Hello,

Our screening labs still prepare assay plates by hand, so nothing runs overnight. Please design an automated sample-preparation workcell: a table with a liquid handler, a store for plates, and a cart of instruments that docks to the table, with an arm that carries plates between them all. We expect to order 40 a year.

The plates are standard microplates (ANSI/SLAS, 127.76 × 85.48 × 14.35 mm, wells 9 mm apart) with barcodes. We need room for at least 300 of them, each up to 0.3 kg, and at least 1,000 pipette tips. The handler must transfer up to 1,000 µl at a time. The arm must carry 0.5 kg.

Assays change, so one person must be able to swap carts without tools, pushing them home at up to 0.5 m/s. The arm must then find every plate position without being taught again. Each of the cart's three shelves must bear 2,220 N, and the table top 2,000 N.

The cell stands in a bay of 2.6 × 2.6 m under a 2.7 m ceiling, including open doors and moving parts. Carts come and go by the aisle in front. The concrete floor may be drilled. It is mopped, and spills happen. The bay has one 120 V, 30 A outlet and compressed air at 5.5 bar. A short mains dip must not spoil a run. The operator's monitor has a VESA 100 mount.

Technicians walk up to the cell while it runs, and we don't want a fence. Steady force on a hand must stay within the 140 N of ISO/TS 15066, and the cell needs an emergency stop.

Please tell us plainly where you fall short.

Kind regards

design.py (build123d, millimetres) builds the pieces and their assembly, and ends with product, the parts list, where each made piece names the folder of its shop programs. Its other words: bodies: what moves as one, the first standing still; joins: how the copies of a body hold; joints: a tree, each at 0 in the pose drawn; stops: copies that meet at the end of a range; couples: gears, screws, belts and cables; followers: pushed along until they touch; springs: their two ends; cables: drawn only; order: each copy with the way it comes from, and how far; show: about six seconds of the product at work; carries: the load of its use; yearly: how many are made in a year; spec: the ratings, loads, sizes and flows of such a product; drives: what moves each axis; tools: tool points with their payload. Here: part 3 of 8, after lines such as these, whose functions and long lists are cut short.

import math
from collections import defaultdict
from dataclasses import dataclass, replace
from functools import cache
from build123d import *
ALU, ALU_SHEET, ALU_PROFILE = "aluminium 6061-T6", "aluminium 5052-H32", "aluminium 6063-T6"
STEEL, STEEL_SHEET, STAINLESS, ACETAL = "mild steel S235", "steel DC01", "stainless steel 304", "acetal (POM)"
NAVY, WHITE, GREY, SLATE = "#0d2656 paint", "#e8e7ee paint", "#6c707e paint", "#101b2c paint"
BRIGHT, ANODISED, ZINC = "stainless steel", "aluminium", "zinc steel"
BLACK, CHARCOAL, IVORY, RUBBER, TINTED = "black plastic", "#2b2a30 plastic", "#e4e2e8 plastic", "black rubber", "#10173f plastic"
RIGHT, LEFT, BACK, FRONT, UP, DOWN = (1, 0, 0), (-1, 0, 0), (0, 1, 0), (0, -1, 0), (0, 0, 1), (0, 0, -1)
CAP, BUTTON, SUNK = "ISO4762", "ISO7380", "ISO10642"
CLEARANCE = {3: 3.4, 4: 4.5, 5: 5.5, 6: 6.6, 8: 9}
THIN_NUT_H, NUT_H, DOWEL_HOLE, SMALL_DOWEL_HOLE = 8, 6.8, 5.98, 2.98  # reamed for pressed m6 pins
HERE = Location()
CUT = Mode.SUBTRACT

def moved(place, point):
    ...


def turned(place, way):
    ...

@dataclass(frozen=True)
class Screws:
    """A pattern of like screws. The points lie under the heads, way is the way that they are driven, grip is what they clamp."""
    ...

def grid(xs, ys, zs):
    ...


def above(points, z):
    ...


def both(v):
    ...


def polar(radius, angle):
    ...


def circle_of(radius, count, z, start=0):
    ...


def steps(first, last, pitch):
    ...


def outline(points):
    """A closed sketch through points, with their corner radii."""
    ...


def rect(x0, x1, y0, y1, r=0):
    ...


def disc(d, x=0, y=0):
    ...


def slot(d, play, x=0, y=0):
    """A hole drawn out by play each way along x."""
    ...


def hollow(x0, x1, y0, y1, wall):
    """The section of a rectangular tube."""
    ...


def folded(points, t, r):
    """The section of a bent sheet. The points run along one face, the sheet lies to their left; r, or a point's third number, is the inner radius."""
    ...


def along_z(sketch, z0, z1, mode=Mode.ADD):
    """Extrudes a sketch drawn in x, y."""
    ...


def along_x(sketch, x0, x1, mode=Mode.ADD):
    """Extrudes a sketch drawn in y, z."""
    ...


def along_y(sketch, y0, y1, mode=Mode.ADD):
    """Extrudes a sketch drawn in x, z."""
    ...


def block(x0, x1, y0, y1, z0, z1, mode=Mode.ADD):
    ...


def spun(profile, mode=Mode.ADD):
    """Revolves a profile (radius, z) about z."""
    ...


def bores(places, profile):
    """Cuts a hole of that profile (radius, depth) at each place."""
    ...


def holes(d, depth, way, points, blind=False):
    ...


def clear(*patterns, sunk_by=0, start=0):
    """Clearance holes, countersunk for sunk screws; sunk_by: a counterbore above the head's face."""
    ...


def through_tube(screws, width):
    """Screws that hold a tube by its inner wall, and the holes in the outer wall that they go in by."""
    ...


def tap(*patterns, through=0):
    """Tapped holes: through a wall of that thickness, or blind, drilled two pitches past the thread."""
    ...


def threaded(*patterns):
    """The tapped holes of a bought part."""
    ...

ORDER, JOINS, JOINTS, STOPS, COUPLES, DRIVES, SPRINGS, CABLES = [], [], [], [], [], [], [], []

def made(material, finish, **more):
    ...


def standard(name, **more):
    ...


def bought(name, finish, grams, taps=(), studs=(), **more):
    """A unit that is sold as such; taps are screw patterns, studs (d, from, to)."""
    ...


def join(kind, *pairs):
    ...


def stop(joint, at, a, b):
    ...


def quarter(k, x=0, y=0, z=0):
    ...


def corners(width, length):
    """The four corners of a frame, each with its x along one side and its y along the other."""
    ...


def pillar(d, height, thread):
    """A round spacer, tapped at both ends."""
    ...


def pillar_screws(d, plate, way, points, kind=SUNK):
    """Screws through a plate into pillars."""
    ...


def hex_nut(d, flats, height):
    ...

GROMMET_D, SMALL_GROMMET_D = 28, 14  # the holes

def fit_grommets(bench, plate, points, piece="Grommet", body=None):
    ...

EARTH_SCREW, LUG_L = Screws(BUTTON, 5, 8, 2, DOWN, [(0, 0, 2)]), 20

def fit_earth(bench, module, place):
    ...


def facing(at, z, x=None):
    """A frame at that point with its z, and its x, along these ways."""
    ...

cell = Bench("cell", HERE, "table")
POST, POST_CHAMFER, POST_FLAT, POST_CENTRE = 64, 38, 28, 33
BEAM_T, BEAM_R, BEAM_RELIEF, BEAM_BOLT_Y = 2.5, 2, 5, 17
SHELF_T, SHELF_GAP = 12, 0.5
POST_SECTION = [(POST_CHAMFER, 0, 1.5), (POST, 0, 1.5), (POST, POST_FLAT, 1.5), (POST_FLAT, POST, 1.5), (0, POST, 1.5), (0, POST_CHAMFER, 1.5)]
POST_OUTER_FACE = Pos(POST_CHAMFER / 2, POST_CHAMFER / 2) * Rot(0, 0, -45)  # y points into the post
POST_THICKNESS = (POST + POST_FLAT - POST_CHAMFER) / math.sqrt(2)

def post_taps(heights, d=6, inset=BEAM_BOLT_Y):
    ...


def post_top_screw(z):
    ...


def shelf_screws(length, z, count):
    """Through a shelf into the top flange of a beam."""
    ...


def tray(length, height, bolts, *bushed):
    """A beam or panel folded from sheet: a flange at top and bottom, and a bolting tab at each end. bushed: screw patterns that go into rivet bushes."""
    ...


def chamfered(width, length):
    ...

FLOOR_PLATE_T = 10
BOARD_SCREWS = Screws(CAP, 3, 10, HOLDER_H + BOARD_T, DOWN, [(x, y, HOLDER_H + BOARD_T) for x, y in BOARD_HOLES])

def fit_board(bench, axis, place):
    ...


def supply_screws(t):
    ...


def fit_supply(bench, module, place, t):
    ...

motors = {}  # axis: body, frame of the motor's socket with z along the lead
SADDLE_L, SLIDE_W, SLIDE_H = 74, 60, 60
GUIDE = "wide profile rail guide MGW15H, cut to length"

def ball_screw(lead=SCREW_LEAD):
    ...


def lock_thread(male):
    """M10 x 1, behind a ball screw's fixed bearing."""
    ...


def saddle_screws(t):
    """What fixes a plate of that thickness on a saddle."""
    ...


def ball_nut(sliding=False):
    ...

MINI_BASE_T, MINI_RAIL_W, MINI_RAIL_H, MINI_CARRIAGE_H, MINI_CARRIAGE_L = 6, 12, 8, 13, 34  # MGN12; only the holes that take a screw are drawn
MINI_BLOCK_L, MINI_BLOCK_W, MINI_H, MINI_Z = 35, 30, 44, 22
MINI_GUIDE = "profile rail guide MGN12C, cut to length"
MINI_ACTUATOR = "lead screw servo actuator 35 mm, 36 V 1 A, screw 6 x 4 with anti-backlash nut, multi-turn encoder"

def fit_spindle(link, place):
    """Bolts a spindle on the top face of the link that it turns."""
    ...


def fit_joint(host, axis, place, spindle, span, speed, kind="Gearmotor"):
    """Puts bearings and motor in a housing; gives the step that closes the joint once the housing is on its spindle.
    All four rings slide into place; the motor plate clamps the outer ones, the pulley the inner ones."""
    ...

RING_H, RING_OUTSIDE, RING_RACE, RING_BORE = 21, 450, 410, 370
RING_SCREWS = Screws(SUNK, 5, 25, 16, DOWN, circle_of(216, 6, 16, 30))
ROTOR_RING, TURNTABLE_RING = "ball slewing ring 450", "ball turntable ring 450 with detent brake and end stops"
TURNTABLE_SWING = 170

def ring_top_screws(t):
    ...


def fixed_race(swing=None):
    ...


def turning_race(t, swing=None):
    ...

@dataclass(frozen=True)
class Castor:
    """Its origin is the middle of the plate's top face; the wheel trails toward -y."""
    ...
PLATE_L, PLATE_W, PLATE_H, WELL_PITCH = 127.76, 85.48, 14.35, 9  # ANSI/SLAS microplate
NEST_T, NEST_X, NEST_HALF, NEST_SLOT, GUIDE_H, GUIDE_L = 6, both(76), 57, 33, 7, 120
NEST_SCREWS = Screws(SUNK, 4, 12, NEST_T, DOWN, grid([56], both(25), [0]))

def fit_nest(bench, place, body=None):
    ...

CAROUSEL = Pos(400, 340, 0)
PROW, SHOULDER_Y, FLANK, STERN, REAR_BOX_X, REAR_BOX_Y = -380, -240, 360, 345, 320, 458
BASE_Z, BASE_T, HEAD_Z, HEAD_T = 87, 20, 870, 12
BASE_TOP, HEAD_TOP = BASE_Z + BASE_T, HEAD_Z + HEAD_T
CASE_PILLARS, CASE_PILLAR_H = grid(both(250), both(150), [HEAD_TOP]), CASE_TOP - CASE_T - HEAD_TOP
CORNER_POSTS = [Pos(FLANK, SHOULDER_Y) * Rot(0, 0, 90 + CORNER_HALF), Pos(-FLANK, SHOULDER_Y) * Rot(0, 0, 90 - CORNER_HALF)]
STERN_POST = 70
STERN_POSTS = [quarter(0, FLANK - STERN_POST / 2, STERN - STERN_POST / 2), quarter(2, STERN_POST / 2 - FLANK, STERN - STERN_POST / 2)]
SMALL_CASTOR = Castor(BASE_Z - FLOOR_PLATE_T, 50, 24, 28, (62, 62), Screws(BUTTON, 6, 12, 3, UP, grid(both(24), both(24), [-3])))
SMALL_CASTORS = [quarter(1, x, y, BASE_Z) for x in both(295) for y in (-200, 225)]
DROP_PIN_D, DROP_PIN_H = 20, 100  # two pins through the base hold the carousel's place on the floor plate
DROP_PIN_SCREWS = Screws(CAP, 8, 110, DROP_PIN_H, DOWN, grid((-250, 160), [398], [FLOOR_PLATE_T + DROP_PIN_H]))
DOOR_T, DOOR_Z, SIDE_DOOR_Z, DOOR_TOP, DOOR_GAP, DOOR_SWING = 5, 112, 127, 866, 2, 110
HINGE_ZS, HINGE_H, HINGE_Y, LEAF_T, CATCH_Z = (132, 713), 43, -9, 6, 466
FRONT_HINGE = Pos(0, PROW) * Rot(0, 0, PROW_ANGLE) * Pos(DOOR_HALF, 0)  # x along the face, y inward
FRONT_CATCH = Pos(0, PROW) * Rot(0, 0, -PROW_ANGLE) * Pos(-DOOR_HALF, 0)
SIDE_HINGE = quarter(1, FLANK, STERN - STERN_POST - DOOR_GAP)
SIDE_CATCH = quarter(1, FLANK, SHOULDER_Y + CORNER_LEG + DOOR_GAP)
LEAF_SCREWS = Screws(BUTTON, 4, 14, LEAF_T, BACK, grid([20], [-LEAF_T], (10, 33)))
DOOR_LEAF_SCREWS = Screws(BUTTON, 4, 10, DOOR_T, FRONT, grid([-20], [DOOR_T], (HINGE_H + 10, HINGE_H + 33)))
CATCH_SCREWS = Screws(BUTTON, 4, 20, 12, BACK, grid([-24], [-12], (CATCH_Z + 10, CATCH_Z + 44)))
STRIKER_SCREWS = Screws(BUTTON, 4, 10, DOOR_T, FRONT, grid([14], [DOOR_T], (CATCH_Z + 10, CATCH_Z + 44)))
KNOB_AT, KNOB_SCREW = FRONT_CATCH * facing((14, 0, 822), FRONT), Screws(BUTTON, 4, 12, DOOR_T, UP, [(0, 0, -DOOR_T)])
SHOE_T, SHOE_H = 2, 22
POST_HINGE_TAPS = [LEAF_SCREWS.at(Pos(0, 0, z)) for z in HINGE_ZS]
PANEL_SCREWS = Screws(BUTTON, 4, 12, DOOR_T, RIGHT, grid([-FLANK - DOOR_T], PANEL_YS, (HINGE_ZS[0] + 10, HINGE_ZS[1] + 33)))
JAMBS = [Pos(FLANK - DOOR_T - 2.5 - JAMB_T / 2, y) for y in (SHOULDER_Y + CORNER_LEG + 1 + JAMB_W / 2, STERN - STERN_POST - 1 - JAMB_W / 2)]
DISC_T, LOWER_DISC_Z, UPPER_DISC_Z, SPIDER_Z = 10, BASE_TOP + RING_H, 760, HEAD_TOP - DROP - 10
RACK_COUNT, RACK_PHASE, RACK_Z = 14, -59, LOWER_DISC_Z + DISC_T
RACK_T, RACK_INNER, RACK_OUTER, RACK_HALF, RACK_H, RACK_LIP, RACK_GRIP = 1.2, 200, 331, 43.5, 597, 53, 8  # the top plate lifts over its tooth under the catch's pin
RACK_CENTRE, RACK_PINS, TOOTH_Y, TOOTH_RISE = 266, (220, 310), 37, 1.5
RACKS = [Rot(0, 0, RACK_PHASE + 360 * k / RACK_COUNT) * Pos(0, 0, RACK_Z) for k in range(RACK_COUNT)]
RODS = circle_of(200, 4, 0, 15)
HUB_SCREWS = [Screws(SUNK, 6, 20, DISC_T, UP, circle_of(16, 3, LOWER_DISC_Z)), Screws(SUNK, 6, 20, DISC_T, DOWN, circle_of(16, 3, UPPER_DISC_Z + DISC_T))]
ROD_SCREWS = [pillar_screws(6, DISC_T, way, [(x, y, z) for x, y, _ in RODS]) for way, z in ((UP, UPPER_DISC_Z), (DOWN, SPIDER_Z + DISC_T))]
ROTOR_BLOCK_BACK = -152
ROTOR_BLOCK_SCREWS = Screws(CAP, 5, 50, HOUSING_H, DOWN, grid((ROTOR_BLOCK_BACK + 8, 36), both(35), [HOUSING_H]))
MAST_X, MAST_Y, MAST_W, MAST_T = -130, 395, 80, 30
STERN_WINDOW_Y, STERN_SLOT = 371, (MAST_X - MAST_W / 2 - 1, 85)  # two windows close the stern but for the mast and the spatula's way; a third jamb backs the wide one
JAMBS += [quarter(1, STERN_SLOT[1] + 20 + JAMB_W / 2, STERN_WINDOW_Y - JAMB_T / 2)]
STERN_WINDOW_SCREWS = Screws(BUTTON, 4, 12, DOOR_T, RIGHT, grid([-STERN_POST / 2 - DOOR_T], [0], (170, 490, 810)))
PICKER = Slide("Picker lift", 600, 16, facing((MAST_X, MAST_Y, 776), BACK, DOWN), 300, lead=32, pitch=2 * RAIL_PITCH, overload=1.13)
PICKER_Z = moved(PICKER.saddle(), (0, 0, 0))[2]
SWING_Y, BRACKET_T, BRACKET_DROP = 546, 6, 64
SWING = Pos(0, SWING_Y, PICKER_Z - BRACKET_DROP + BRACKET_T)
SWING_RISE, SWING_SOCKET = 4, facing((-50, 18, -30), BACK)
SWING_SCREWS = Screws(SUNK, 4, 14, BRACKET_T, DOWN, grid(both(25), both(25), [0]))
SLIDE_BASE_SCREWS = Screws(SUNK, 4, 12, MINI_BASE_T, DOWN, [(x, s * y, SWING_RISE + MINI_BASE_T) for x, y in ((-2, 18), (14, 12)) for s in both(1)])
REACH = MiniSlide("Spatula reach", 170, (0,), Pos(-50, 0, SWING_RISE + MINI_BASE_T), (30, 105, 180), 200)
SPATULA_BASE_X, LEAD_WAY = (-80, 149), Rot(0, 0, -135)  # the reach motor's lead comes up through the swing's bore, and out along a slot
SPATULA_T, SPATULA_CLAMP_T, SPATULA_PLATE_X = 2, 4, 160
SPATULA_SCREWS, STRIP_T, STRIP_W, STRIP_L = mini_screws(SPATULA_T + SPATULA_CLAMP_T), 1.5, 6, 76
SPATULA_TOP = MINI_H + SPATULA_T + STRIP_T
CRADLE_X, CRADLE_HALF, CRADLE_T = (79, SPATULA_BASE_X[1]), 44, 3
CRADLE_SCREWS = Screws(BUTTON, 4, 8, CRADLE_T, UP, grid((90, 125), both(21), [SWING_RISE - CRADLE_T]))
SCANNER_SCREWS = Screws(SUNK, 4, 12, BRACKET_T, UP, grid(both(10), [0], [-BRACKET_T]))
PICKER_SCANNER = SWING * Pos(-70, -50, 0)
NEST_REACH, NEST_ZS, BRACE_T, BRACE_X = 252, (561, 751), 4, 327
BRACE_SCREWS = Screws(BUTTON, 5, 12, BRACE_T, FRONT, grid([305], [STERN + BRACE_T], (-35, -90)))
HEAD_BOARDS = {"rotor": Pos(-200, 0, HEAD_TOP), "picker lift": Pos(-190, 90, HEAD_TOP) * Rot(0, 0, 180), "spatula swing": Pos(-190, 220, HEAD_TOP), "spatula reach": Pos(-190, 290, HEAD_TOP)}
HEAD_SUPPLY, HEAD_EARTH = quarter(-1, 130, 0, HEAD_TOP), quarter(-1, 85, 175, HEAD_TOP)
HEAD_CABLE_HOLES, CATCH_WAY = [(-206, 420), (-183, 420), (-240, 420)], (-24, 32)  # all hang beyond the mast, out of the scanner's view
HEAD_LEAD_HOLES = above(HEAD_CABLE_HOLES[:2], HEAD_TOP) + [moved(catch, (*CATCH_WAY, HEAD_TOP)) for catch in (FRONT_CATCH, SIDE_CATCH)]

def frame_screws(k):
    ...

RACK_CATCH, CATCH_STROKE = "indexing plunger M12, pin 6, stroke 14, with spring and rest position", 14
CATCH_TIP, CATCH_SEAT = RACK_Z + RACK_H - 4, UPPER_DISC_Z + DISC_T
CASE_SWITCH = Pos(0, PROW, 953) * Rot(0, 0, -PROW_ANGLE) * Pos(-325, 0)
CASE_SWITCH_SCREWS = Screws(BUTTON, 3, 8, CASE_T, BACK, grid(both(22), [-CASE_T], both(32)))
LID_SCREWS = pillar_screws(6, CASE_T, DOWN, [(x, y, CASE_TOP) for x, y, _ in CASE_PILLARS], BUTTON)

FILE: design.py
def stern_window(k):
    """From the inner face of stern post k to the slot."""
    face = (FLANK - STERN_POST) * (-1) ** k
    line = [(face, STERN - STERN_POST / 2 - 15), (face, STERN_WINDOW_Y + DOOR_T), (STERN_SLOT[1 - k], STERN_WINDOW_Y + DOOR_T)]
    with BuildPart() as part:
        along_z(folded(line[::-1] if k else line, DOOR_T, 8), DOOR_Z, DOOR_TOP)
        clear(STERN_WINDOW_SCREWS.at(STERN_POSTS[k]))
    return part.part


@made("acrylic", "clear")
def make_right_stern_window():
    return stern_window(0)


@made("acrylic", "clear")
def make_left_stern_window():
    return stern_window(1)


HINGE = "lift-off hinge 86 with a stop at 110 degrees"
HINGE_OPEN = Pos(0, HINGE_Y) * Rot(0, 0, DOOR_SWING) * Pos(0, -HINGE_Y)


@bought(HINGE, CHARCOAL, 30)
def make_hinge_post_leaf():
    with BuildPart() as part:
        along_z(disc(16, 0, HINGE_Y), 0, HINGE_H)
        along_z(rect(3, 30, -LEAF_T, 0, 1), 0, HINGE_H)
        along_z(disc(6, 0, HINGE_Y), HINGE_H, HINGE_H + 30)
        along_z(HINGE_OPEN * rect(-14, 0, -LEAF_T - 4, -LEAF_T), HINGE_H - 10, HINGE_H)
        along_z(HINGE_OPEN * rect(-14, -9, -LEAF_T - 4, -LEAF_T), HINGE_H, HINGE_H + 6)
        clear(LEAF_SCREWS)
    return part.part


@bought(HINGE, CHARCOAL, 25, taps=[DOOR_LEAF_SCREWS])
def make_hinge_door_leaf():
    with BuildPart() as part:
        along_z(disc(16, 0, HINGE_Y), HINGE_H, 2 * HINGE_H)
        along_z(rect(-30, -3, -LEAF_T, 0, 1), HINGE_H, 2 * HINGE_H)
        along_z(disc(6.1, 0, HINGE_Y), HINGE_H, HINGE_H + 31, CUT)
        threaded(DOOR_LEAF_SCREWS)
    return part.part


@bought("magnetic safety switch 24 V, two channels, 20 N hold", CHARCOAL, 40)
def make_door_catch():
    with BuildPart() as part:
        along_y(rect(-34, -12.1, CATCH_Z, CATCH_Z + 54, 2), -12, 0)
        clear(CATCH_SCREWS)
    return part.part


@bought("coded magnet with pull knob", CHARCOAL, 30, taps=[STRIKER_SCREWS])
def make_door_striker():
    with BuildPart() as part:
        along_y(rect(-12, 22, CATCH_Z, CATCH_Z + 54, 2), -8, 0)
        along_y(disc(14, 4, CATCH_Z + 27), -22, -8)
        threaded(STRIKER_SCREWS)
    return part.part


@made(STEEL, WHITE)
def make_nest_brace():
    """z = 0 is the nest's top face."""
    top, edge, root, tip = -NEST_T, -NEST_T - 2 * BRACE_T - 0.5, STERN + 2 * BRACE_T + 0.5, SWING_Y + 50
    with BuildPart() as part:
        along_x(outline([(root, edge), (tip, edge), (tip, -26), (485, -26), (root, -112)]), BRACE_X - BRACE_T, BRACE_X)
        along_x(Pos(420, -48) * Rot(0, 0, 34) * rect(-42, 42, -4, 4, 3.9), BRACE_X - BRACE_T, BRACE_X, CUT)
        along_y(folded([(BRACE_X, edge), (BRACE_X, top), (298, top)], BRACE_T, BRACE_T), SWING_Y - 50, tip)
        along_z(folded([(295, STERN), (BRACE_X, STERN), (BRACE_X, root)], BRACE_T, BRACE_T), -112, edge)
        clear(BRACE_SCREWS)
        tap(NEST_SCREWS.at(Pos(NEST_REACH, SWING_Y, 0)), through=BRACE_T)
    return part.part


@bought(GUIDE, BRIGHT, 2000)
def make_picker_lift_rail():
    return PICKER.rail()


@bought(ball_screw(PICKER.lead), BRIGHT, 1100, threads=lock_thread(True))
def make_picker_lift_screw():
    return PICKER.screw()


@bought(ball_screw(PICKER.lead), BRIGHT, 230)
def make_picker_lift_nut():
    return ball_nut()


@made(ALU_SHEET, ANODISED)
def make_picker_bracket():
    face, low = MAST_Y + SLIDE_H, PICKER_Z - BRACKET_DROP
    with BuildPart() as part:
        along_x(folded([(face, PICKER_Z + 42), (face, low), (face + 25, low)], BRACKET_T, 1.5 * BRACKET_T), MAST_X - 35, MAST_X + 35)
        along_z(outline([(MAST_X - 35, face + 25), (42, face + 25, 8), (42, SWING_Y + 42, 8), (-45, SWING_Y + 42, 8), (MAST_X - 35, face + 55, 8)]), low, low + BRACKET_T)
        along_z(disc(48, 0, SWING_Y), low, low + BRACKET_T, CUT)
        clear(saddle_screws(BRACKET_T).at(PICKER.saddle()), SWING_SCREWS.at(SWING), SCANNER_SCREWS.at(PICKER_SCANNER))
    return part.part


SWING_ACTUATOR = "hollow rotary servo actuator 62, 36 V 2 A, gearbox 18:1, multi-turn encoder, 2.5 Nm"


@bought(SWING_ACTUATOR, "black paint", 620, taps=[SWING_SCREWS])
def make_swing_case():
    with BuildPart() as part:
        along_z(rect(-31, 31, -31, 31, 4), -BRACKET_T - 26, -BRACKET_T)
        along_z(rect(-66, -28, -18, 18, 4), -BRACKET_T - 48, -BRACKET_T)
        along_z(disc(46.1), -BRACKET_T - 14, -BRACKET_T, CUT)
        along_z(disc(16), -BRACKET_T - 26, -BRACKET_T, CUT)
        threaded(SWING_SCREWS)
    return part.part


@bought(SWING_ACTUATOR, BRIGHT, 160, taps=[SLIDE_BASE_SCREWS])
def make_swing_table():
    with BuildPart() as part:
        along_z(disc(46) - disc(16), -BRACKET_T - 14, SWING_RISE)
        threaded(SLIDE_BASE_SCREWS)
    return part.part


@made(ALU, ANODISED)
def make_spatula_base():
    with BuildPart() as part:
        along_z(rect(*SPATULA_BASE_X, -28, 28, 4) - LEAD_WAY * (slot(8, 12, 9) + disc(14, 24)), SWING_RISE, SWING_RISE + MINI_BASE_T)
        REACH.drill_base()
        clear(SLIDE_BASE_SCREWS)
        tap(CRADLE_SCREWS, through=MINI_BASE_T)
    return part.part


@bought(MINI_GUIDE, BRIGHT, 130)
def make_spatula_reach_rail():
    return REACH.rail()


@bought(MINI_ACTUATOR, BRIGHT, 70)
def make_spatula_reach_screw():
    return REACH.screw()


@made(STAINLESS, BRIGHT)
def make_spatula():
    neck, blade, tip = (SPATULA_PLATE_X + x for x in (-98, -78, 40))
    with BuildPart() as part:
        along_z(outline([(-17, -16, 3), (neck, -16, 10), (blade, -30, 10), (tip, -30, 8), (tip, 30, 8), (blade, 30, 10), (neck, 16, 10), (-17, 16, 3)]), MINI_H, MINI_H + SPATULA_T)
        along_z(rect(blade + 25, tip - 13, -16, 16, 8), MINI_H, MINI_H + SPATULA_T, CUT)
        clear(SPATULA_SCREWS)
    return part.part


@made(ALU, ANODISED)
def make_spatula_clamp():  # its nose is the plate's rear stop
    with BuildPart() as part:
        along_z(rect(-17, SPATULA_PLATE_X - PLATE_L / 2 - 1.5, -16, 16, 3), MINI_H + SPATULA_T, MINI_H + SPATULA_T + SPATULA_CLAMP_T)
        clear(SPATULA_SCREWS)
    return part.part


RUBBER_STRIP = "self-adhesive rubber strip 6 x 1.5, cut to 76"


@bought(RUBBER_STRIP, RUBBER, 1, material="rubber")
def make_spatula_pad():
    with BuildPart() as part:
        block(*both(STRIP_L / 2), *both(STRIP_W / 2), SPATULA_TOP - STRIP_T, SPATULA_TOP)
    return part.part


@made("PA12", BLACK)
def make_plate_cradle():  # the spatula draws the plate in between its cheeks before it swings
    (near, far), floor = CRADLE_X, SWING_RISE - CRADLE_T
    with BuildPart() as part:
        along_z(rect(near, far, *both(CRADLE_HALF + 4), 1), floor, SWING_RISE + MINI_BASE_T + SPATULA_TOP + 7)
        mouth = [(near, CRADLE_HALF), (far - 15, CRADLE_HALF), (far, CRADLE_HALF + 2)]
        along_z(outline([*mouth, *((x, -y) for x, y in mouth[::-1])]), SWING_RISE, 100, CUT)
        clear(CRADLE_SCREWS)
    return part.part


@bought("barcode scanner 12 to 36 V 2 W, CAN", CHARCOAL, 60, taps=[SCANNER_SCREWS])
def make_scanner():
    with BuildPart() as part:
        along_z(rect(-18, 18, -13, 13, 3), 0, 30)
        block(-12, 12, -13, -12, 10, 24, CUT)
        threaded(SCANNER_SCREWS)
    return part.part


def build_rotor(store):
    rotor = store.aside("rotor", body="rotor")
    disc_ = rotor.put("Lower disc")
    join("press", *((pin, disc_) for pin in rotor.put_all("Dowel pin", [rack * Pos(r, 0, -DISC_T) for rack in RACKS for r in RACK_PINS])))
    rotor.put("Rotor column")
    rotor.screw(HUB_SCREWS[0])
    store.put_unit(["Rotor ring outer", "Rotor ring inner"], Pos(0, 0, BASE_TOP), bodies=[None, "rotor"])
    store.screw(RING_SCREWS, place=Pos(0, 0, BASE_TOP))
    store.take(rotor)
    store.screw(ring_top_screws(DISC_T), place=Pos(0, 0, BASE_TOP), body="rotor")
    crown = rotor.aside("rotor crown")
    crown.put("Upper disc")
    crown.put_all("Rotor rod", [Pos(x, y, UPPER_DISC_Z + DISC_T) for x, y, _ in RODS])
    crown.screw(ROD_SCREWS[0])
    store.take(crown)
    store.screw(HUB_SCREWS[1], body="rotor")
    for k, place in enumerate(RACKS, 1):
        rack, catch = rotor.aside(f"rack {k}", place), place * Pos(RACK_CENTRE, 0, -RACK_Z)
        spine = rack.put("Rack spine")
        for turn, (name, side) in zip((0, 2), (("Rack left side", BACK), ("Rack right side", FRONT))):
            wall = rack.put(name, side=side)
            join("weld", (spine, wall), (wall, rack.put("Rack comb", quarter(turn, RACK_OUTER + RACK_T / 2), RIGHT)))  # TIG stitches along the corners
        join("rests", (spine, disc_))
        store.take(rack, travel=8, then=turned(place, (150, 0, 0)))
        plunger = store.put_unit(["Rack catch", "Catch pin"], catch, bodies=["rotor", f"rack catch {k}"])
        store.joint(f"rack catch {k}", "slide", "rotor", moved(catch, (0, 0, CATCH_SEAT)), UP, [0, CATCH_STROKE])
        for limit in (0, CATCH_STROKE):
            stop(f"rack catch {k}", limit, *plunger)
    spider = rotor.aside("spider")
    spider.put("Spider")
    spindle = fit_spindle(spider, Pos(0, 0, SPIDER_Z + DISC_T))
    store.take(spider)
    store.screw(ROD_SCREWS[1], body="rotor")
    return spindle


def build_picker(store):
    mast = store.aside("picker")
    PICKER.fit(mast, mast.put("Picker mast"))
    bracket = mast.aside("picker bracket", body="picker lift")
    bracket.put("Picker bracket")
    case, table = bracket.put_unit(["Swing case", "Swing table"], SWING, DOWN, bodies=[None, "spatula swing"])
    bracket.screw(SWING_SCREWS, place=SWING)
    bracket.put("Scanner", PICKER_SCANNER)
    bracket.screw(SCANNER_SCREWS, place=PICKER_SCANNER)
    mast.take(bracket, BACK)
    mast.screw(saddle_screws(BRACKET_T), place=PICKER.saddle(), body="picker lift")
    slide = mast.aside("spatula slide", SWING, "spatula swing")
    slide.put("Spatula base")
    REACH.fit(slide)
    slide.put("Plate cradle", side=DOWN, travel=70)
    slide.screw(CRADLE_SCREWS)
    mast.take(slide)
    mast.screw(SLIDE_BASE_SCREWS, place=SWING, body="spatula swing")
    blade = mast.put("Spatula", SWING * REACH.frame, body="spatula reach")
    mast.put("Spatula clamp", SWING * REACH.frame, body="spatula reach")
    mast.screw(SPATULA_SCREWS, place=SWING * REACH.frame, body="spatula reach")
    slide.joint("spatula swing", "hinge", "picker lift", (0, 0, 0), UP, [-90, 0])
    DRIVES.append({"joint": "spatula swing", "by": [case, table], "rated": 2.5, "peak": 5, "speed": 180})
    motors["spatula swing"] = ("picker lift", slide.frame * SWING_SOCKET)
    pads = mast.put_all("Spatula pad", [SWING * REACH.frame * Pos(SPATULA_PLATE_X - 4, y, 0) for y in both(23)], body="spatula reach")
    plate = mast.put("Microplate", SWING * REACH.frame * Pos(SPATULA_PLATE_X, 0, SPATULA_TOP), body="spatula reach")
    join("glue", *((pad, blade) for pad in pads))
    join("rests", *((plate, pad) for pad in pads))
    store.take(mast)


def hang_door(store, name, piece, hinge, catch, post):
    door, out = store.aside(name, body=name), turned(hinge, FRONT)
    pane = door.put(piece)
    if piece == "Front door":
        join("glue", *((shoe, pane) for shoe in door.put_all("Door shoe", [catch * Pos(0, 0, z) for z in (DOOR_Z, DOOR_TOP - SHOE_H)], turned(catch, FRONT))))
        door.put("Door knob", KNOB_AT, turned(catch, FRONT))
        door.screw(KNOB_SCREW, place=KNOB_AT)
    for z in HINGE_ZS:
        leaves = door.put_unit(["Hinge post leaf", "Hinge door leaf"], hinge * Pos(0, 0, z), out, bodies=["table", name])
        door.screw(DOOR_LEAF_SCREWS, place=hinge * Pos(0, 0, z))
    striker = door.put("Door striker", catch, turned(catch, FRONT))
    door.screw(STRIKER_SCREWS, place=catch)
    store.take(door, FRONT if piece == "Front door" else out)
    store.screw(*POST_HINGE_TAPS, place=hinge)
    store.put("Door catch", catch, turned(catch, FRONT))
    store.screw(CATCH_SCREWS, place=catch)
    store.joint(name, "hinge", "table", moved(hinge, (0, HINGE_Y, HINGE_ZS[0] + HINGE_H)), UP, [0, DOOR_SWING])
    stop(name, 0, striker, post)
    stop(name, DOOR_SWING, *leaves)


def build_carousel(floor):
    store = cell.aside("carousel", CAROUSEL)
    store.put("Carousel base")
    spindle = build_rotor(store)
    build_picker(store)
    posts = store.put_all("Corner post", CORNER_POSTS)
    for side, place in zip(("Right", "Left"), STERN_POSTS):
        stern = store.aside(f"{side.lower()} stern post")
        stern.put("Stern post", place)
        stern.put(f"{side} stern window", side=turned(place, LEFT))
        stern.screw(STERN_WINDOW_SCREWS, place=place)
        store.take(stern)
    store.put_all("Door jamb", JAMBS)
    store.screw(*frame_screws(0))
    for place in SMALL_CASTORS:
        join("rests", (store.put_unit(["Small castor fork", "Small castor wheel"], place, DOWN)[1], floor))
        store.screw(SMALL_CASTOR.screws, place=place)
    head = store.aside("carousel head")
    plate = head.put("Carousel head")
    fit_grommets(head, plate, above(HEAD_CABLE_HOLES[2:], HEAD_TOP))
    fit_grommets(head, plate, HEAD_LEAD_HOLES, "Small grommet")
    fit_earth(head, "carousel", HEAD_EARTH)
    join("glue", (head.put("Door buffer", Pos(FLANK - DOOR_T - 0.5, 175, HEAD_Z), DOWN), plate))
    head.put_all("Case pillar", [Pos(p) for p in CASE_PILLARS])
    head.screw(pillar_screws(6, HEAD_T, UP, [(x, y, HEAD_Z) for x, y, _ in CASE_PILLARS]))
    fit_supply(head, "carousel", HEAD_SUPPLY, HEAD_T)
    for axis, place in HEAD_BOARDS.items():
        fit_board(head, axis, place)
    store.take(head, travel=130)
    store.screw(*frame_screws(1))
    drive = store.aside("rotor drive", Pos(0, 0, HEAD_TOP))
    drive.put("Rotor block")
    close = fit_joint(drive, "rotor", HERE, spindle, None, 30, "Brake motor")  # from this speed the full rotor stops within the 0.5 s of powered braking
    store.take(drive)
    store.screw(ROTOR_BLOCK_SCREWS, place=Pos(0, 0, HEAD_TOP))
    close(store)
    store.put("Rotor cover", Pos(0, 0, HEAD_TOP))
    store.screw(cover_screws(ROTOR_BLOCK_BACK, 0), place=Pos(0, 0, HEAD_TOP))
    case = store.aside("carousel case")
    lid = case.put("Case lid")
    join("weld", (lid, case.put("Case right wall", side=DOWN)), (lid, case.put("Case left wall", side=DOWN)), (lid, case.put("Rear box", side=BACK, travel=130)))  # TIG, dressed flush
    case.put("Carousel switch", CASE_SWITCH, turned(CASE_SWITCH, BACK))
    case.screw(CASE_SWITCH_SCREWS, place=CASE_SWITCH)
    store.take(case, travel=160)
    store.screw(LID_SCREWS)
    for z in NEST_ZS:
        store.put("Nest brace", Pos(0, 0, z), RIGHT)
        store.screw(BRACE_SCREWS, place=Pos(0, 0, z))
        fit_nest(store, Pos(NEST_REACH, SWING_Y, z))
    hang_door(store, "front door", "Front door", FRONT_HINGE, FRONT_CATCH, posts[1])
    hang_door(store, "side door", "Side door", SIDE_HINGE, SIDE_CATCH, posts[0])
    store.put("Side window", side=LEFT)
    store.screw(PANEL_SCREWS)
    cell.take(store, RIGHT, 60, then=(0, -1100, 0))
    cell.put_all("Drop pin", [CAROUSEL * Pos(p) for p in above(DROP_PIN_SCREWS.points, FLOOR_PLATE_T)], travel=DROP_PIN_H, then=(0, 200, 30))
    cell.screw(DROP_PIN_SCREWS, place=CAROUSEL, then=(0, 200, 30))


# ================================================================ Cart
# Its origin lies on the floor, under its front left corner.

CART = Pos(-1075, -68, 0)
CART_W, CART_L, TOWER_L = 1000, 1333, 550
UNDERSIDE, CART_FLOOR_T = 146, 6
BAY_Z, BAY_TOP = UNDERSIDE + CART_FLOOR_T, 419
DECK_TOP, DEVICE_TOP = BAY_TOP + SHELF_T, BAY_TOP + 2 * SHELF_T
CART_BEAM_H, CART_BEAM_BOLTS, MID_SHELF_Z, TOP_SHELF_Z = 40, (20,), 898, 1530
MID_SHELF_TOP, CART_TOP = MID_SHELF_Z + SHELF_T, TOP_SHELF_Z + SHELF_T
MID_SHELF_L, TOP_SHELF_L = 640, 720
CART_CORNERS, TOWER_CORNERS = corners(CART_W, CART_L), corners(CART_W, TOWER_L)
ACROSS, BAY_SIDE, TOWER_SIDE = CART_W - 2 * POST, CART_L - 2 * POST, TOWER_L - 2 * POST
BAY_SIDES, TOWER_SIDES = [(ACROSS, 3), (BAY_SIDE, 3)] * 2, [(ACROSS, 2), (TOWER_SIDE, 1)] * 2
RACK_PANEL_H, VENT_Z, PANEL_BOLTS = 116, 270, (180, 240, 320, 385)
BEAM_LEVELS = [z - CART_BEAM_H for z in (MID_SHELF_Z, TOP_SHELF_Z)]
BEAM_TAPS = [z + CART_BEAM_BOLTS[0] for z in BEAM_LEVELS]
POST_FOOT_T = 6
FLOOR_POST_SCREW = Screws(SUNK, 8, 30, CART_FLOOR_T + POST_FOOT_T, UP, [(POST_CENTRE, POST_CENTRE, UNDERSIDE)])
DECK_POST_SCREW = Screws(SUNK, 8, 30, SHELF_T, UP, [(POST_CENTRE, POST_CENTRE, BAY_TOP)])
BIG_CASTOR = Castor(UNDERSIDE, 100, 42, 30, (100, 84), Screws(BUTTON, 8, 12, 6, UP, grid(both(40), both(30), [-6])))
BIG_CASTORS = [Pos(x, y, UNDERSIDE) for x in (100, CART_W - 100) for y in (74, CART_L - 74)]
CASTOR_BOLTS = replace(BIG_CASTOR.screws, length=20, grip=BIG_CASTOR.screws.grip + CART_FLOOR_T)
DEVICE_PLATE = (415, 595)
DEVICE_PLATES = [Pos(x, 55, DECK_TOP) for x in (70, 515)]
DEVICE_SCREWS = Screws(SUNK, 6, 20, SHELF_T, DOWN, grid((100, 315), (40, 555), [SHELF_T]))
RISER_HOLES, DECK_HOLE, BEACON_HOLE = [(953, 92), (953, 590)], (830, 760), (72, 76)  # for cables
# Supply bay
UPS_AT, UPS_H, UPS_W, UPS_L, RUNNER_H = Pos(421, 0, 162), 88, 438, 480, 10
UPS_SCREWS = Screws(BUTTON, 5, 10, 2.5, BACK, grid(both(232.5), [-2.5], (5.9, 82.1)))  # rack 19, 2 U
RACK_PANEL_SCREWS = UPS_SCREWS.at(Pos(-POST, 0, -BAY_Z) * UPS_AT)
RUNNERS = [UPS_AT * Pos(x, 60, -RUNNER_H) for x in both(180)]
RUNNER_SCREWS = Screws(SUNK, 5, 16, RUNNER_H, DOWN, grid([0], (30, 370), [RUNNER_H]))
BLANK_T, BLANKS, BUTTON_AT, LATCH_AT = 1.5, [Pos(700, 0, z) for z in (158, 210)], (850, 0, 207), (520, 0, 380)
DECK_BEAM_H, DECK_BEAM_Y = 26, BEAM_T  # it stands back, behind the vent panel
DECK_BEAM_Z, DECK_BEAM_BACK = BAY_TOP - DECK_BEAM_H, DECK_BEAM_Y + POST_FLAT
VENT_GAP, PIVOT_Y, PIVOT_Z, PIVOT_D, PIVOT_L = 1, 13, 300, 6, 4  # the vent panel folds down on two shoulder screws
TONGUE_XS, TONGUE_W, TONGUE_L = (60, 500), 60, 115  # until two tongues meet the deck beam
DIN_AT, DIN_L, DIN_H, END_CLAMP_W = Pos(250, 800, BAY_Z), 440, 7.5, 10
BREAKERS_AT, BREAKER_RAIL_L, HANGER_T = facing((675, 130, 340), FRONT, RIGHT), 240, 4  # behind the vent panel
HANGER_SCREWS = Screws(BUTTON, 5, 12, HANGER_T, UP, grid((700, 890), [155], [BAY_TOP - HANGER_T]))

END_CLAMP_SCREW = Screws(CAP, 4, 25, 5, DOWN, [(END_CLAMP_W / 2, 0, 26)])
DIN_MODULES = {"Breaker": (36, 84, 72), "Fault breaker": (36, 84, 72), "Branch breakers": (126, 84, 72),
               "Contactor": (45, 80, 90), "Logic supply": (40, 124, 115), "Safety relay": (45, 100, 115), "Curtain relay": (22.5, 100, 115), "Bus coupler": (70, 100, 70), "Network switch": (75, 136, 110), "Terminal block": (62, 60, 48)}
CART_SUPPLY, CART_EARTH, SHELF_EARTH = Pos(790, 990, BAY_Z), quarter(2, 745, 890, BAY_Z), Pos(880, 615, MID_SHELF_TOP)
HATCH, HATCH_T, HATCH_LAP = (235, 780, 715, 1120), 3, 20  # in the deck, over the rail and the supply
HATCH_SCREWS = Screws(BUTTON, 5, 10, HATCH_T, DOWN, grid((HATCH[0] - HATCH_LAP / 2, HATCH[1] + HATCH_LAP / 2), (HATCH[2] + 20, HATCH[3] - 20), [DECK_TOP + HATCH_T]))
# Underside, where the dock takes hold
DOCK_CENTRE = Pos(CART_W / 2, 68, 0)
DOCK_PINS = [(-295, 260), (295, 260), (190, 1065)]  # two under the tower, the third on the arm's side
PIN_D, PIN_CENTRE, RAIL_T, GUIDE_POST_D = 24, 129, 25, 40
PIN_SCREW = Screws(CAP, 8, 16, CART_FLOOR_T, DOWN, [(0, 0, BAY_Z)])
RIB_W, RIB_H, RIB_L = 50, 20, 990
RIBS = [DOCK_CENTRE * Pos(0, DOCK_PINS[0][1] + y, UNDERSIDE) for y in both(44)]
RIB_SCREWS = Screws(SUNK, 8, 20, CART_FLOOR_T, DOWN, grid(steps(-455, 455, 130), [0], [CART_FLOOR_T]))
CROSS_TUBE, CROSS_TUBE_AT = (940, 40, 60, 3), DOCK_CENTRE * Pos(0, DOCK_PINS[2][1], BAY_Z)  # length, width, height, wall
CROSS_TUBE_SCREWS = Screws(CAP, 6, 10, CROSS_TUBE[3], DOWN, grid((-450, 165, 215, 450), [0], [CROSS_TUBE[3]]))
WASHER_T = 1.6
CHANNEL_SCREWS = Screws(BUTTON, 6, 35, RAIL_T + WASHER_T, UP, grid([36], (380, 640, 950), [-WASHER_T]))
CHANNEL_RAILS = [DOCK_CENTRE * Pos(0, 0, UNDERSIDE - RAIL_T), DOCK_CENTRE * Pos(0, 0, UNDERSIDE) * Rot(0, 180, 0)]
CHANNEL_PATTERNS = [CHANNEL_SCREWS.at(CHANNEL_RAILS[0]), CHANNEL_SCREWS.at(CHANNEL_RAILS[0] * Pos(-72, 0, 0))]
BUFFER_Y, BUFFER_W, BUFFER_L = 1106.5, 40, 60  # two blocks meet the dock's shock absorbers
BUFFER_LANES = [Pos(x, BUFFER_Y) for x in both(130)]
BUFFERS = [DOCK_CENTRE * lane * Pos(0, 0, UNDERSIDE) for lane in BUFFER_LANES]
BUFFER_SCREWS = Screws(SUNK, 8, 20, CART_FLOOR_T, DOWN, grid([0], (12 - BUFFER_L, -12), [CART_FLOOR_T]))
CONNECTOR_AT, MATING_Z = Pos(-195, 900, 0), 118
CONNECTOR_W, CONNECTOR_L = 50, 120
POLES, POLE_LS = grid([0], steps(-30, 30, 20), [MATING_Z]), (8, 6, 6, 2)  # earth, feed, switched mains, signals: the earth meets first and parts last
PILOTS, PILOT_L = [(16, 48, MATING_Z), (-16, -48, MATING_Z)], 11  # they centre the socket before the poles meet
PLUG_SCREWS = Screws(CAP, 5, 16, CART_FLOOR_T, DOWN, grid([0], both(50), [BAY_Z]))
PEDAL, PEDAL_STROKE, PEDAL_T, PUSH_Z = Pos(525, 0, 0), 10, 6, 66
PEDAL_FACE = -102
PEDAL_GUIDE_SCREWS = Screws(SUNK, 5, 16, CART_FLOOR_T, DOWN, grid(both(38), (40, 64), [BAY_Z]))
PEDAL_SCREWS = Screws(SUNK, 6, 16, PEDAL_T, BACK, grid(both(19), [PEDAL_FACE], (76, 114)))
# Handles, stop button and stack light
HANDLE_AT, HANDLE_D, HANDLE_WALL, HANDLE_Z = (14.5, -70), 38, 2, (444, 1169)
HANDLE_BRACKET_T, HANDLE_BRACKET_H, HANDLE_BRACKET_ZS = 5, 88, (582, 1014)
HANDLE_SCREWS = Screws(SUNK, 6, 16, HANDLE_BRACKET_T, BACK, grid([0], [-HANDLE_BRACKET_T], both(28))).at(POST_OUTER_FACE)
HANDLE_SIDES = [HERE, Pos(CART_W, 0, 0) * Rot(0, 180, 0)]
STOP_BOX = POST_OUTER_FACE * Pos(0, 0, 1276)
STOP_BOX_SCREWS = Screws(CAP, 4, 30, 22, BACK, grid([0], [-22], both(26)))
BEACON, BEACON_D, TIER_Z, TIER_H = Pos(36, 42, CART_TOP), 54, 654, 49.5
BEACON_SCREWS = Screws(CAP, 4, 14, 5, DOWN, circle_of(23, 2, 5, -45))
# Instrument plates
TURNTABLE, TURNTABLE_T = Pos(500, 358, CART_TOP), 12
TURNTABLE_TOP = CART_TOP + RING_H + TURNTABLE_T
TURNTABLE_SCREW = Screws(BUTTON, 5, 8, 0, DOWN, [(-173, -200, RING_H + TURNTABLE_T)])  # closes a spare thread
COMPUTER_X, COMPUTER_Y, COMPUTER_Z = (700, 968), (111, 384), 1424
COMPUTER_SCREWS = Screws(SUNK, 5, 20, SHELF_T, DOWN, grid((760, 920), (150, 345), [CART_TOP]))
READER_PLATE_Z, READER_PILLARS = 960, grid((430, 850), (130, 500), [MID_SHELF_TOP])
READER_TOP = READER_PLATE_Z + SHELF_T
HOTEL_Z, HOTEL_PILLARS = 1195, grid((490, 850), (572, 622), [MID_SHELF_TOP])
HOTEL_NESTS = {"Low nest pillar": quarter(-1, 655, 655, 1240), "High nest pillar": quarter(-1, 533, 641, 1285)}
ROTATOR, HOTEL_SCANNER, HOTEL_BOARD = quarter(-1, 812, 690, HOTEL_Z), quarter(2, 595, 572, HOTEL_Z), Pos(730, 590, HOTEL_Z - BRACKET_T) * Rot(180, 0, 0)
ROTATOR_TOP = SWING_RISE + MINI_BASE_T
PEDESTAL_SCREWS = Screws(CAP, 8, 25, SHELF_T, DOWN, grid((872, 914), (700, 816), [DEVICE_TOP]))
COLUMN_BRACE_X, COLUMN_BRACE_LEG, COLUMN_BRACE_T = (898, 1052), 80, 8
COLUMN_BRACE_SCREWS = Screws(CAP, 6, 20, COLUMN_BRACE_T, UP, grid((912, 950), (660, 698), [TOP_SHELF_Z - COLUMN_BRACE_T]))
# Each foot of an instrument stands in a cup, so that the arm finds it again after the cart has been moved
FOOT_D, SEAT_H, SEAT_FLOOR = 26, 9, 4
SEALER_FEET, READER_FEET = grid((543, 890), (134, 448), [TURNTABLE_TOP]), grid((460, 890), (180, 465), [READER_TOP])
CENTRIFUGE_FEET, DISPENSER_FEET = grid((175, 350), (215, 560), [DEVICE_TOP]), grid((680, 840), (458, 585), [DEVICE_TOP])


def seat_screws(feet):
    return Screws(SUNK, 5, 14, SEAT_FLOOR, DOWN, [(x, y, z + SEAT_FLOOR) for x, y, z in feet])


def din_screws(length):
    return Screws(BUTTON, 4, 6, 1, DOWN, grid((40, length / 2, length - 40), [0], [1]))


def shelf_pillar_screws(points):
    return pillar_screws(6, SHELF_T, UP, above(points, MID_SHELF_Z))


def nest_pillar_screws(place):
    return pillar_screws(4, BRACKET_T, UP, above(NEST_SCREWS.at(place).points, HOTEL_Z - BRACKET_T))


def beam_top_screws(frame, sides, z):
    return [shelf_screws(length, z, count).at(corner * Pos(POST, 0, 0)) for corner, (length, count) in zip(frame, sides)]


def panel_bolts(z, height):
    return [b - z for b in PANEL_BOLTS if z < b < z + height]


def notched(length):
    """A shelf's plan: it passes the two front posts."""
    a, b = POST + SHELF_GAP, POST_FLAT + SHELF_GAP
    return [(0, a), (b, a), (a, b), (a, 0), (CART_W - a, 0), (CART_W - a, b), (CART_W - b, a), (CART_W, a), *chamfered(CART_W, length)[3:7]]


@made(STEEL, NAVY)
def make_cart_floor():
    with BuildPart() as part:
        along_z(outline(chamfered(CART_W, CART_L)), UNDERSIDE, BAY_Z)
        along_z(DOCK_CENTRE * CONNECTOR_AT * rect(-14, 14, -36, 36, 6), UNDERSIDE, BAY_Z, CUT)
        clear(*(FLOOR_POST_SCREW.at(c) for c in CART_CORNERS), *(PIN_SCREW.at(DOCK_CENTRE * Pos(p)) for p in DOCK_PINS), *(BUFFER_SCREWS.at(b) for b in BUFFERS))
        clear(PLUG_SCREWS.at(DOCK_CENTRE * CONNECTOR_AT), PEDAL_GUIDE_SCREWS.at(PEDAL), supply_screws(CART_FLOOR_T).at(CART_SUPPLY))
        clear(*(CASTOR_BOLTS.at(c) for c in BIG_CASTORS), *(RIB_SCREWS.at(rib) for rib in RIBS))
        tap(EARTH_SCREW.at(CART_EARTH), *CHANNEL_PATTERNS, *(RUNNER_SCREWS.at(r) for r in RUNNERS), din_screws(DIN_L).at(DIN_AT), CROSS_TUBE_SCREWS.at(CROSS_TUBE_AT), through=CART_FLOOR_T)
    return part.part


@made(STEEL, SLATE)
def make_floor_rib():  # two carry the front dock pins' load out to the side panels
    with BuildPart() as part:
        block(*both(RIB_L / 2), *both(RIB_W / 2), -RIB_H, 0)
        tap(RIB_SCREWS, through=RIB_H)
    return part.part


@made(STEEL, SLATE)
def make_cross_tube():  # carries the rear dock pin's load out to the side panels
    length, width, height, wall = CROSS_TUBE
    with BuildPart() as part:
        along_x(hollow(*both(width / 2), 0, height, wall), *both(length / 2))
        holes(15, wall, UP, [(DOCK_PINS[2][0], 0, 0)])  # for the head of the pin's screw
        through_tube(CROSS_TUBE_SCREWS, height)
    return part.part


@standard("ISO4032 M8")
def make_castor_nut():
    return hex_nut(8, 13, NUT_H)


@made(ALU, ANODISED)
def make_post_foot():
    with BuildPart() as part:
        along_z(outline(POST_SECTION), BAY_Z, BAY_Z + POST_FOOT_T)
        clear(FLOOR_POST_SCREW)
    return part.part


@made(ALU_PROFILE, WHITE)
def make_cart_post():
    with BuildPart() as part:
        along_z(outline(POST_SECTION), BAY_Z + POST_FOOT_T, TOP_SHELF_Z)
        tap(*post_taps([*PANEL_BOLTS, *BEAM_TAPS]), FLOOR_POST_SCREW, post_top_screw(TOP_SHELF_Z), STOP_BOX_SCREWS.at(STOP_BOX))
        bores([STOP_BOX * facing((0, 0, 0), FRONT)], [(3.25, 0), (3.25, POST_THICKNESS + 1)])  # for the stop button's cable
        tap(*(HANDLE_SCREWS.at(Pos(0, 0, z)) for z in HANDLE_BRACKET_ZS), *post_taps([PIVOT_Z], 5, PIVOT_Y), *post_taps([DECK_BEAM_Z + DECK_BEAM_H / 2], inset=DECK_BEAM_Y + BEAM_BOLT_Y))
    return part.part


@made(ALU_PROFILE, WHITE)
def make_base_post():
    with BuildPart() as part:
        along_z(outline(POST_SECTION), BAY_Z + POST_FOOT_T, BAY_TOP)
        tap(*post_taps(PANEL_BOLTS), FLOOR_POST_SCREW, post_top_screw(BAY_TOP))
    return part.part


@made(ALU_PROFILE, WHITE)
def make_rear_post():
    with BuildPart() as part:
        along_z(outline(POST_SECTION), DECK_TOP, TOP_SHELF_Z)
        tap(*post_taps(BEAM_TAPS), DECK_POST_SCREW, post_top_screw(TOP_SHELF_Z))
    return part.part


@made(STEEL_SHEET, NAVY)
def make_rack_panel():
    local = Pos(-POST, 0, -BAY_Z)
    with BuildPart() as part:
        tray(ACROSS, RACK_PANEL_H, panel_bolts(BAY_Z, RACK_PANEL_H), RACK_PANEL_SCREWS)
        x, _, z = moved(local * UPS_AT, (0, 0, 0))
        along_y(rect(x - UPS_W / 2 - 1, x + UPS_W / 2 + 1, z - 0.5, z + UPS_H + 0.5, 1), 0, BEAM_T, CUT)
        holes(16.2, BEAM_T, BACK, [moved(local, BUTTON_AT)])
    return part.part


VENT_D, VENT_PITCH, VENT_ROWS, VENT_COLUMNS, VENT_FIRST = 8, (16, 10), 6, 52, (24, 19)


@made(STEEL_SHEET, GREY)
def make_vent_panel():
    height, (x0, z0), (dx, dz) = BAY_TOP - VENT_Z - 2 * VENT_GAP, VENT_FIRST, VENT_PITCH
    left, right, tab_top = VENT_GAP, ACROSS - VENT_GAP, DECK_BEAM_Z - VENT_Z - 4
    field = rect(12, ACROSS - 12, 10, 80)
    vents = [Wire.make_circle(VENT_D / 2, Plane((x0 + dx * (k + row % 2 / 2), z0 + dz * row, 0))) for row in range(VENT_ROWS) for k in range(VENT_COLUMNS)]
    with BuildPart() as part:
        along_x(folded([(0, height), (0, 0), (POST_FLAT, 0)], BEAM_T, BEAM_R), left + BEAM_RELIEF, right - BEAM_RELIEF)
        along_z(folded([(left, POST_FLAT), (left, 0), (right, 0), (right, POST_FLAT)], BEAM_T, BEAM_R), BEAM_RELIEF, tab_top)
        for x in TONGUE_XS:
            along_z(rect(x, x + TONGUE_W, POST_FLAT - 10, TONGUE_L, 5), 0, BEAM_T)
        holes(PIVOT_D + 0.2, ACROSS, RIGHT, [(0, PIVOT_Y, PIVOT_Z - VENT_Z)])
        along_y(field, 0, BEAM_T, CUT)
        along_y(Face(field.outer_wire(), vents), 0, BEAM_T)
        along_y(rect(14, ACROSS - 14, 82, 98, 1), 0, BEAM_T, CUT)  # grip
        holes(16.2, BEAM_T, BACK, [moved(Pos(-POST, 0, -VENT_Z), LATCH_AT)])
    return part.part


def vent_swing():
    """How far the vent panel folds down before its tongues meet the deck beam's edge."""
    y, z = DECK_BEAM_BACK - PIVOT_Y, DECK_BEAM_Z + BEAM_T - PIVOT_Z
    return round(math.degrees(math.atan2(z, y) + math.asin((PIVOT_Z - VENT_Z - BEAM_T) / math.hypot(y, z))), 2)


@bought("shoulder screw 6 x 4, M5", BRIGHT, 4, studs=[(5, (0, 0, 0), (0, 0, -8))])
def make_pivot_screw():
    with BuildPart() as part:
        spun([(0, -8), (2.5, -8), (2.5, 0), (PIVOT_D / 2, 0), (PIVOT_D / 2, PIVOT_L), (5, PIVOT_L), (5, PIVOT_L + 4), (0, PIVOT_L + 4)])
        along_z(outline([polar(1.73, 60 * k) for k in range(6)]), PIVOT_L + 1.5, PIVOT_L + 4, CUT)
    return part.part


DECK_BEAM_SCREWS = shelf_screws(ACROSS, DECK_BEAM_H, BAY_SIDES[0][1])


@made(STEEL_SHEET, GREY)
def make_deck_beam():
    with BuildPart() as part:
        tray(ACROSS, DECK_BEAM_H, [DECK_BEAM_H / 2], DECK_BEAM_SCREWS)
    return part.part


def bay_panel(length, count):
    with BuildPart() as part:
        tray(length, BAY_TOP - BAY_Z, panel_bolts(BAY_Z, BAY_TOP - BAY_Z), shelf_screws(length, BAY_TOP - BAY_Z, count))
        along_y(rect(390, 430, 60, 210, 6), 0, BEAM_T, CUT)  # hand hole and air outlet
    return part.part


@made(STEEL_SHEET, NAVY)
def make_bay_side():
    return bay_panel(*BAY_SIDES[1])


@made(STEEL_SHEET, NAVY)
def make_bay_back():
    return bay_panel(*BAY_SIDES[0])


def cart_beam(length, count):
    with BuildPart() as part:
        tray(length, CART_BEAM_H, CART_BEAM_BOLTS, shelf_screws(length, CART_BEAM_H, count))
        holes(CLEARANCE[4], BEAM_T, BACK, grid((12, length - 12), [0], [27]))
    return part.part


@made(ALU_SHEET, WHITE)
def make_tag_plate():
    with BuildPart() as part:
        along_y(rect(0, 62, 0, 30, 2), -BLANK_T, 0)
    return part.part


@made(STEEL_SHEET, NAVY)
def make_shelf_end_beam():
    return cart_beam(*TOWER_SIDES[0])


@made(STEEL_SHEET, NAVY)
def make_shelf_side_beam():
    return cart_beam(*TOWER_SIDES[1])


DECK_SCREWS = beam_top_screws([Pos(0, DECK_BEAM_Y, 0), *CART_CORNERS[1:]], BAY_SIDES, BAY_TOP) + [post_top_screw(BAY_TOP).at(c) for c in CART_CORNERS[2:]]
MID_SHELF_SCREWS = beam_top_screws(TOWER_CORNERS, TOWER_SIDES, MID_SHELF_Z)
TOP_SHELF_SCREWS = beam_top_screws(TOWER_CORNERS, TOWER_SIDES, TOP_SHELF_Z) + [post_top_screw(TOP_SHELF_Z).at(c) for c in TOWER_CORNERS]


@made(ALU, SLATE)
def make_cart_deck():
    with BuildPart() as part:
        along_z(outline(notched(CART_L)), BAY_TOP, DECK_TOP)
        along_z(rect(*HATCH, 20), BAY_TOP, DECK_TOP, CUT)
        holes(GROMMET_D, SHELF_T, DOWN, above([*RISER_HOLES, DECK_HOLE], DECK_TOP))
        clear(*DECK_SCREWS, *(DECK_POST_SCREW.at(c) for c in TOWER_CORNERS[2:]))
        tap(*(DEVICE_SCREWS.at(p) for p in DEVICE_PLATES), PEDESTAL_SCREWS, HATCH_SCREWS, HANGER_SCREWS, through=SHELF_T)
    return part.part


@made(ALU_SHEET, SLATE)
def make_hatch_cover():
    x0, x1, y0, y1 = HATCH
    with BuildPart() as part:
        along_z(rect(x0 - HATCH_LAP, x1 + HATCH_LAP, y0 - HATCH_LAP, y1 + HATCH_LAP, 10), DECK_TOP, DECK_TOP + HATCH_T)
        clear(HATCH_SCREWS)
    return part.part


@made(ALU, SLATE)
def make_device_plate():
    with BuildPart() as part:
        along_z(rect(0, DEVICE_PLATE[0], 0, DEVICE_PLATE[1], 6), 0, SHELF_T)
        clear(DEVICE_SCREWS)
        tap(*(seat_screws(feet).at(place.inverse()) for feet, place in zip((CENTRIFUGE_FEET, DISPENSER_FEET), DEVICE_PLATES)), through=SHELF_T)
    return part.part


@made(ALU, ANODISED)
def make_instrument_cup():
    seat, r = FOOT_D / 2 + 0.1, FOOT_D / 2 + 3
    with BuildPart() as part:
        spun([(0, 0), (r - 0.5, 0), (r, 0.5), (r, SEAT_H - 0.5), (r - 0.5, SEAT_H), (seat + 1, SEAT_H), (seat, SEAT_H - 1), (seat, SEAT_FLOOR), (0, SEAT_FLOOR)])
        clear(seat_screws([(0, 0, 0)]))
    return part.part


@made(ALU, SLATE)
def make_middle_shelf():
    with BuildPart() as part:
        along_z(outline(notched(MID_SHELF_L)), MID_SHELF_Z, MID_SHELF_TOP)
        for x in (0, CART_W):
            along_z(rect(x - POST - SHELF_GAP, x + POST + SHELF_GAP, TOWER_L - POST - SHELF_GAP, TOWER_L + SHELF_GAP, 1), MID_SHELF_Z, MID_SHELF_TOP, CUT)
        holes(GROMMET_D, SHELF_T, DOWN, above(RISER_HOLES, MID_SHELF_TOP))
        clear(*MID_SHELF_SCREWS, shelf_pillar_screws(READER_PILLARS + HOTEL_PILLARS))
        tap(EARTH_SCREW.at(SHELF_EARTH), through=SHELF_T)
    return part.part


@made(ALU, SLATE)
def make_top_shelf():
    with BuildPart() as part:
        along_z(outline(chamfered(CART_W, TOP_SHELF_L)), TOP_SHELF_Z, CART_TOP)
        holes(GROMMET_D, SHELF_T, DOWN, [moved(TURNTABLE, (0, 0, 0))])
        holes(SMALL_GROMMET_D, SHELF_T, DOWN, [(*BEACON_HOLE, CART_TOP)])
        clear(*TOP_SHELF_SCREWS, COMPUTER_SCREWS)
        tap(RING_SCREWS.at(TURNTABLE), BEACON_SCREWS.at(BEACON), COLUMN_BRACE_SCREWS, through=SHELF_T)
    return part.part


@bought(TURNTABLE_RING, ANODISED, 1200)
def make_turntable_ring_outer():
    return fixed_race(TURNTABLE_SWING)


@bought(TURNTABLE_RING, ANODISED, 1100, taps=[ring_top_screws(TURNTABLE_T)])
def make_turntable_ring_inner():
    return turning_race(TURNTABLE_T, TURNTABLE_SWING)


@made(ALU, SLATE)
def make_turntable():
    with BuildPart() as part:
        along_z(disc(940) & rect(-500, 500, -345, 345), RING_H, RING_H + TURNTABLE_T)
        holes(GROMMET_D, TURNTABLE_T, UP, [(0, 0, RING_H)])
        clear(ring_top_screws(TURNTABLE_T))
        tap(seat_screws(SEALER_FEET).at(TURNTABLE.inverse()), TURNTABLE_SCREW, through=TURNTABLE_T)
    return part.part


@made(ALU, SLATE)
def make_reader_plate():
    with BuildPart() as part:
        along_z(rect(315, 928, 85, 545, 6), READER_PLATE_Z, READER_TOP)
        clear(pillar_screws(6, SHELF_T, DOWN, above(READER_PILLARS, READER_TOP)))
        tap(seat_screws(READER_FEET), through=SHELF_T)
    return part.part


@made(ALU, ANODISED)
def make_reader_pillar():
    return pillar(20, READER_PLATE_Z - MID_SHELF_TOP, 6)


@made(ALU, ANODISED)
def make_hotel_pillar():
    return pillar(20, HOTEL_Z - BRACKET_T - MID_SHELF_TOP, 6)


HOTEL_SCREWS = pillar_screws(6, BRACKET_T, DOWN, above(HOTEL_PILLARS, HOTEL_Z))
HOTEL_FRONT, SHIELD_T = 556, 2
SHIELD_AT, SHIELD_SCREWS = Pos(621, HOTEL_FRONT, HOTEL_Z), Screws(BUTTON, 3, 8, SHIELD_T, BACK, grid(both(10), [-SHIELD_T], [-BRACKET_T / 2]))


@made(STAINLESS, BRIGHT)
def make_scanner_shield():
    with BuildPart() as part:
        along_y(rect(-41, 41, -8, 47, 4), -SHIELD_T, 0)
        for side in both(1):
            along_y(slot(5.5, 8, side * 22, 15), -SHIELD_T, 0, CUT)
        holes(CLEARANCE[6], SHIELD_T, FRONT, grid(both(29), [0], [37]))
        clear(SHIELD_SCREWS)
    return part.part


@made(ALU, NAVY)
def make_hotel_plate():
    with BuildPart() as part:
        along_z(outline([(474, HOTEL_FRONT, 8), (875, HOTEL_FRONT, 8), (875, 765, 8), (765, 765, 8), (765, 640, 20), (474, 640, 8)]), HOTEL_Z - BRACKET_T, HOTEL_Z)  # open over the reader's drawer, for the forearm
        holes(48, BRACKET_T, DOWN, [moved(ROTATOR, (0, 0, 0))])
        clear(HOTEL_SCREWS, SWING_SCREWS.at(ROTATOR), SCANNER_SCREWS.at(HOTEL_SCANNER), *map(nest_pillar_screws, HOTEL_NESTS.values()))
        tap(BOARD_SCREWS.at(HOTEL_BOARD), through=BRACKET_T)
        tap(SHIELD_SCREWS.at(SHIELD_AT))
    return part.part


def nest_pillar(name):
    return pillar(12, HOTEL_NESTS[name].position.Z - NEST_T - HOTEL_Z, 4)


@made(ALU, ANODISED)
def make_low_nest_pillar():
    return nest_pillar("Low nest pillar")


@made(ALU, ANODISED)
def make_high_nest_pillar():
    return nest_pillar("High nest pillar")
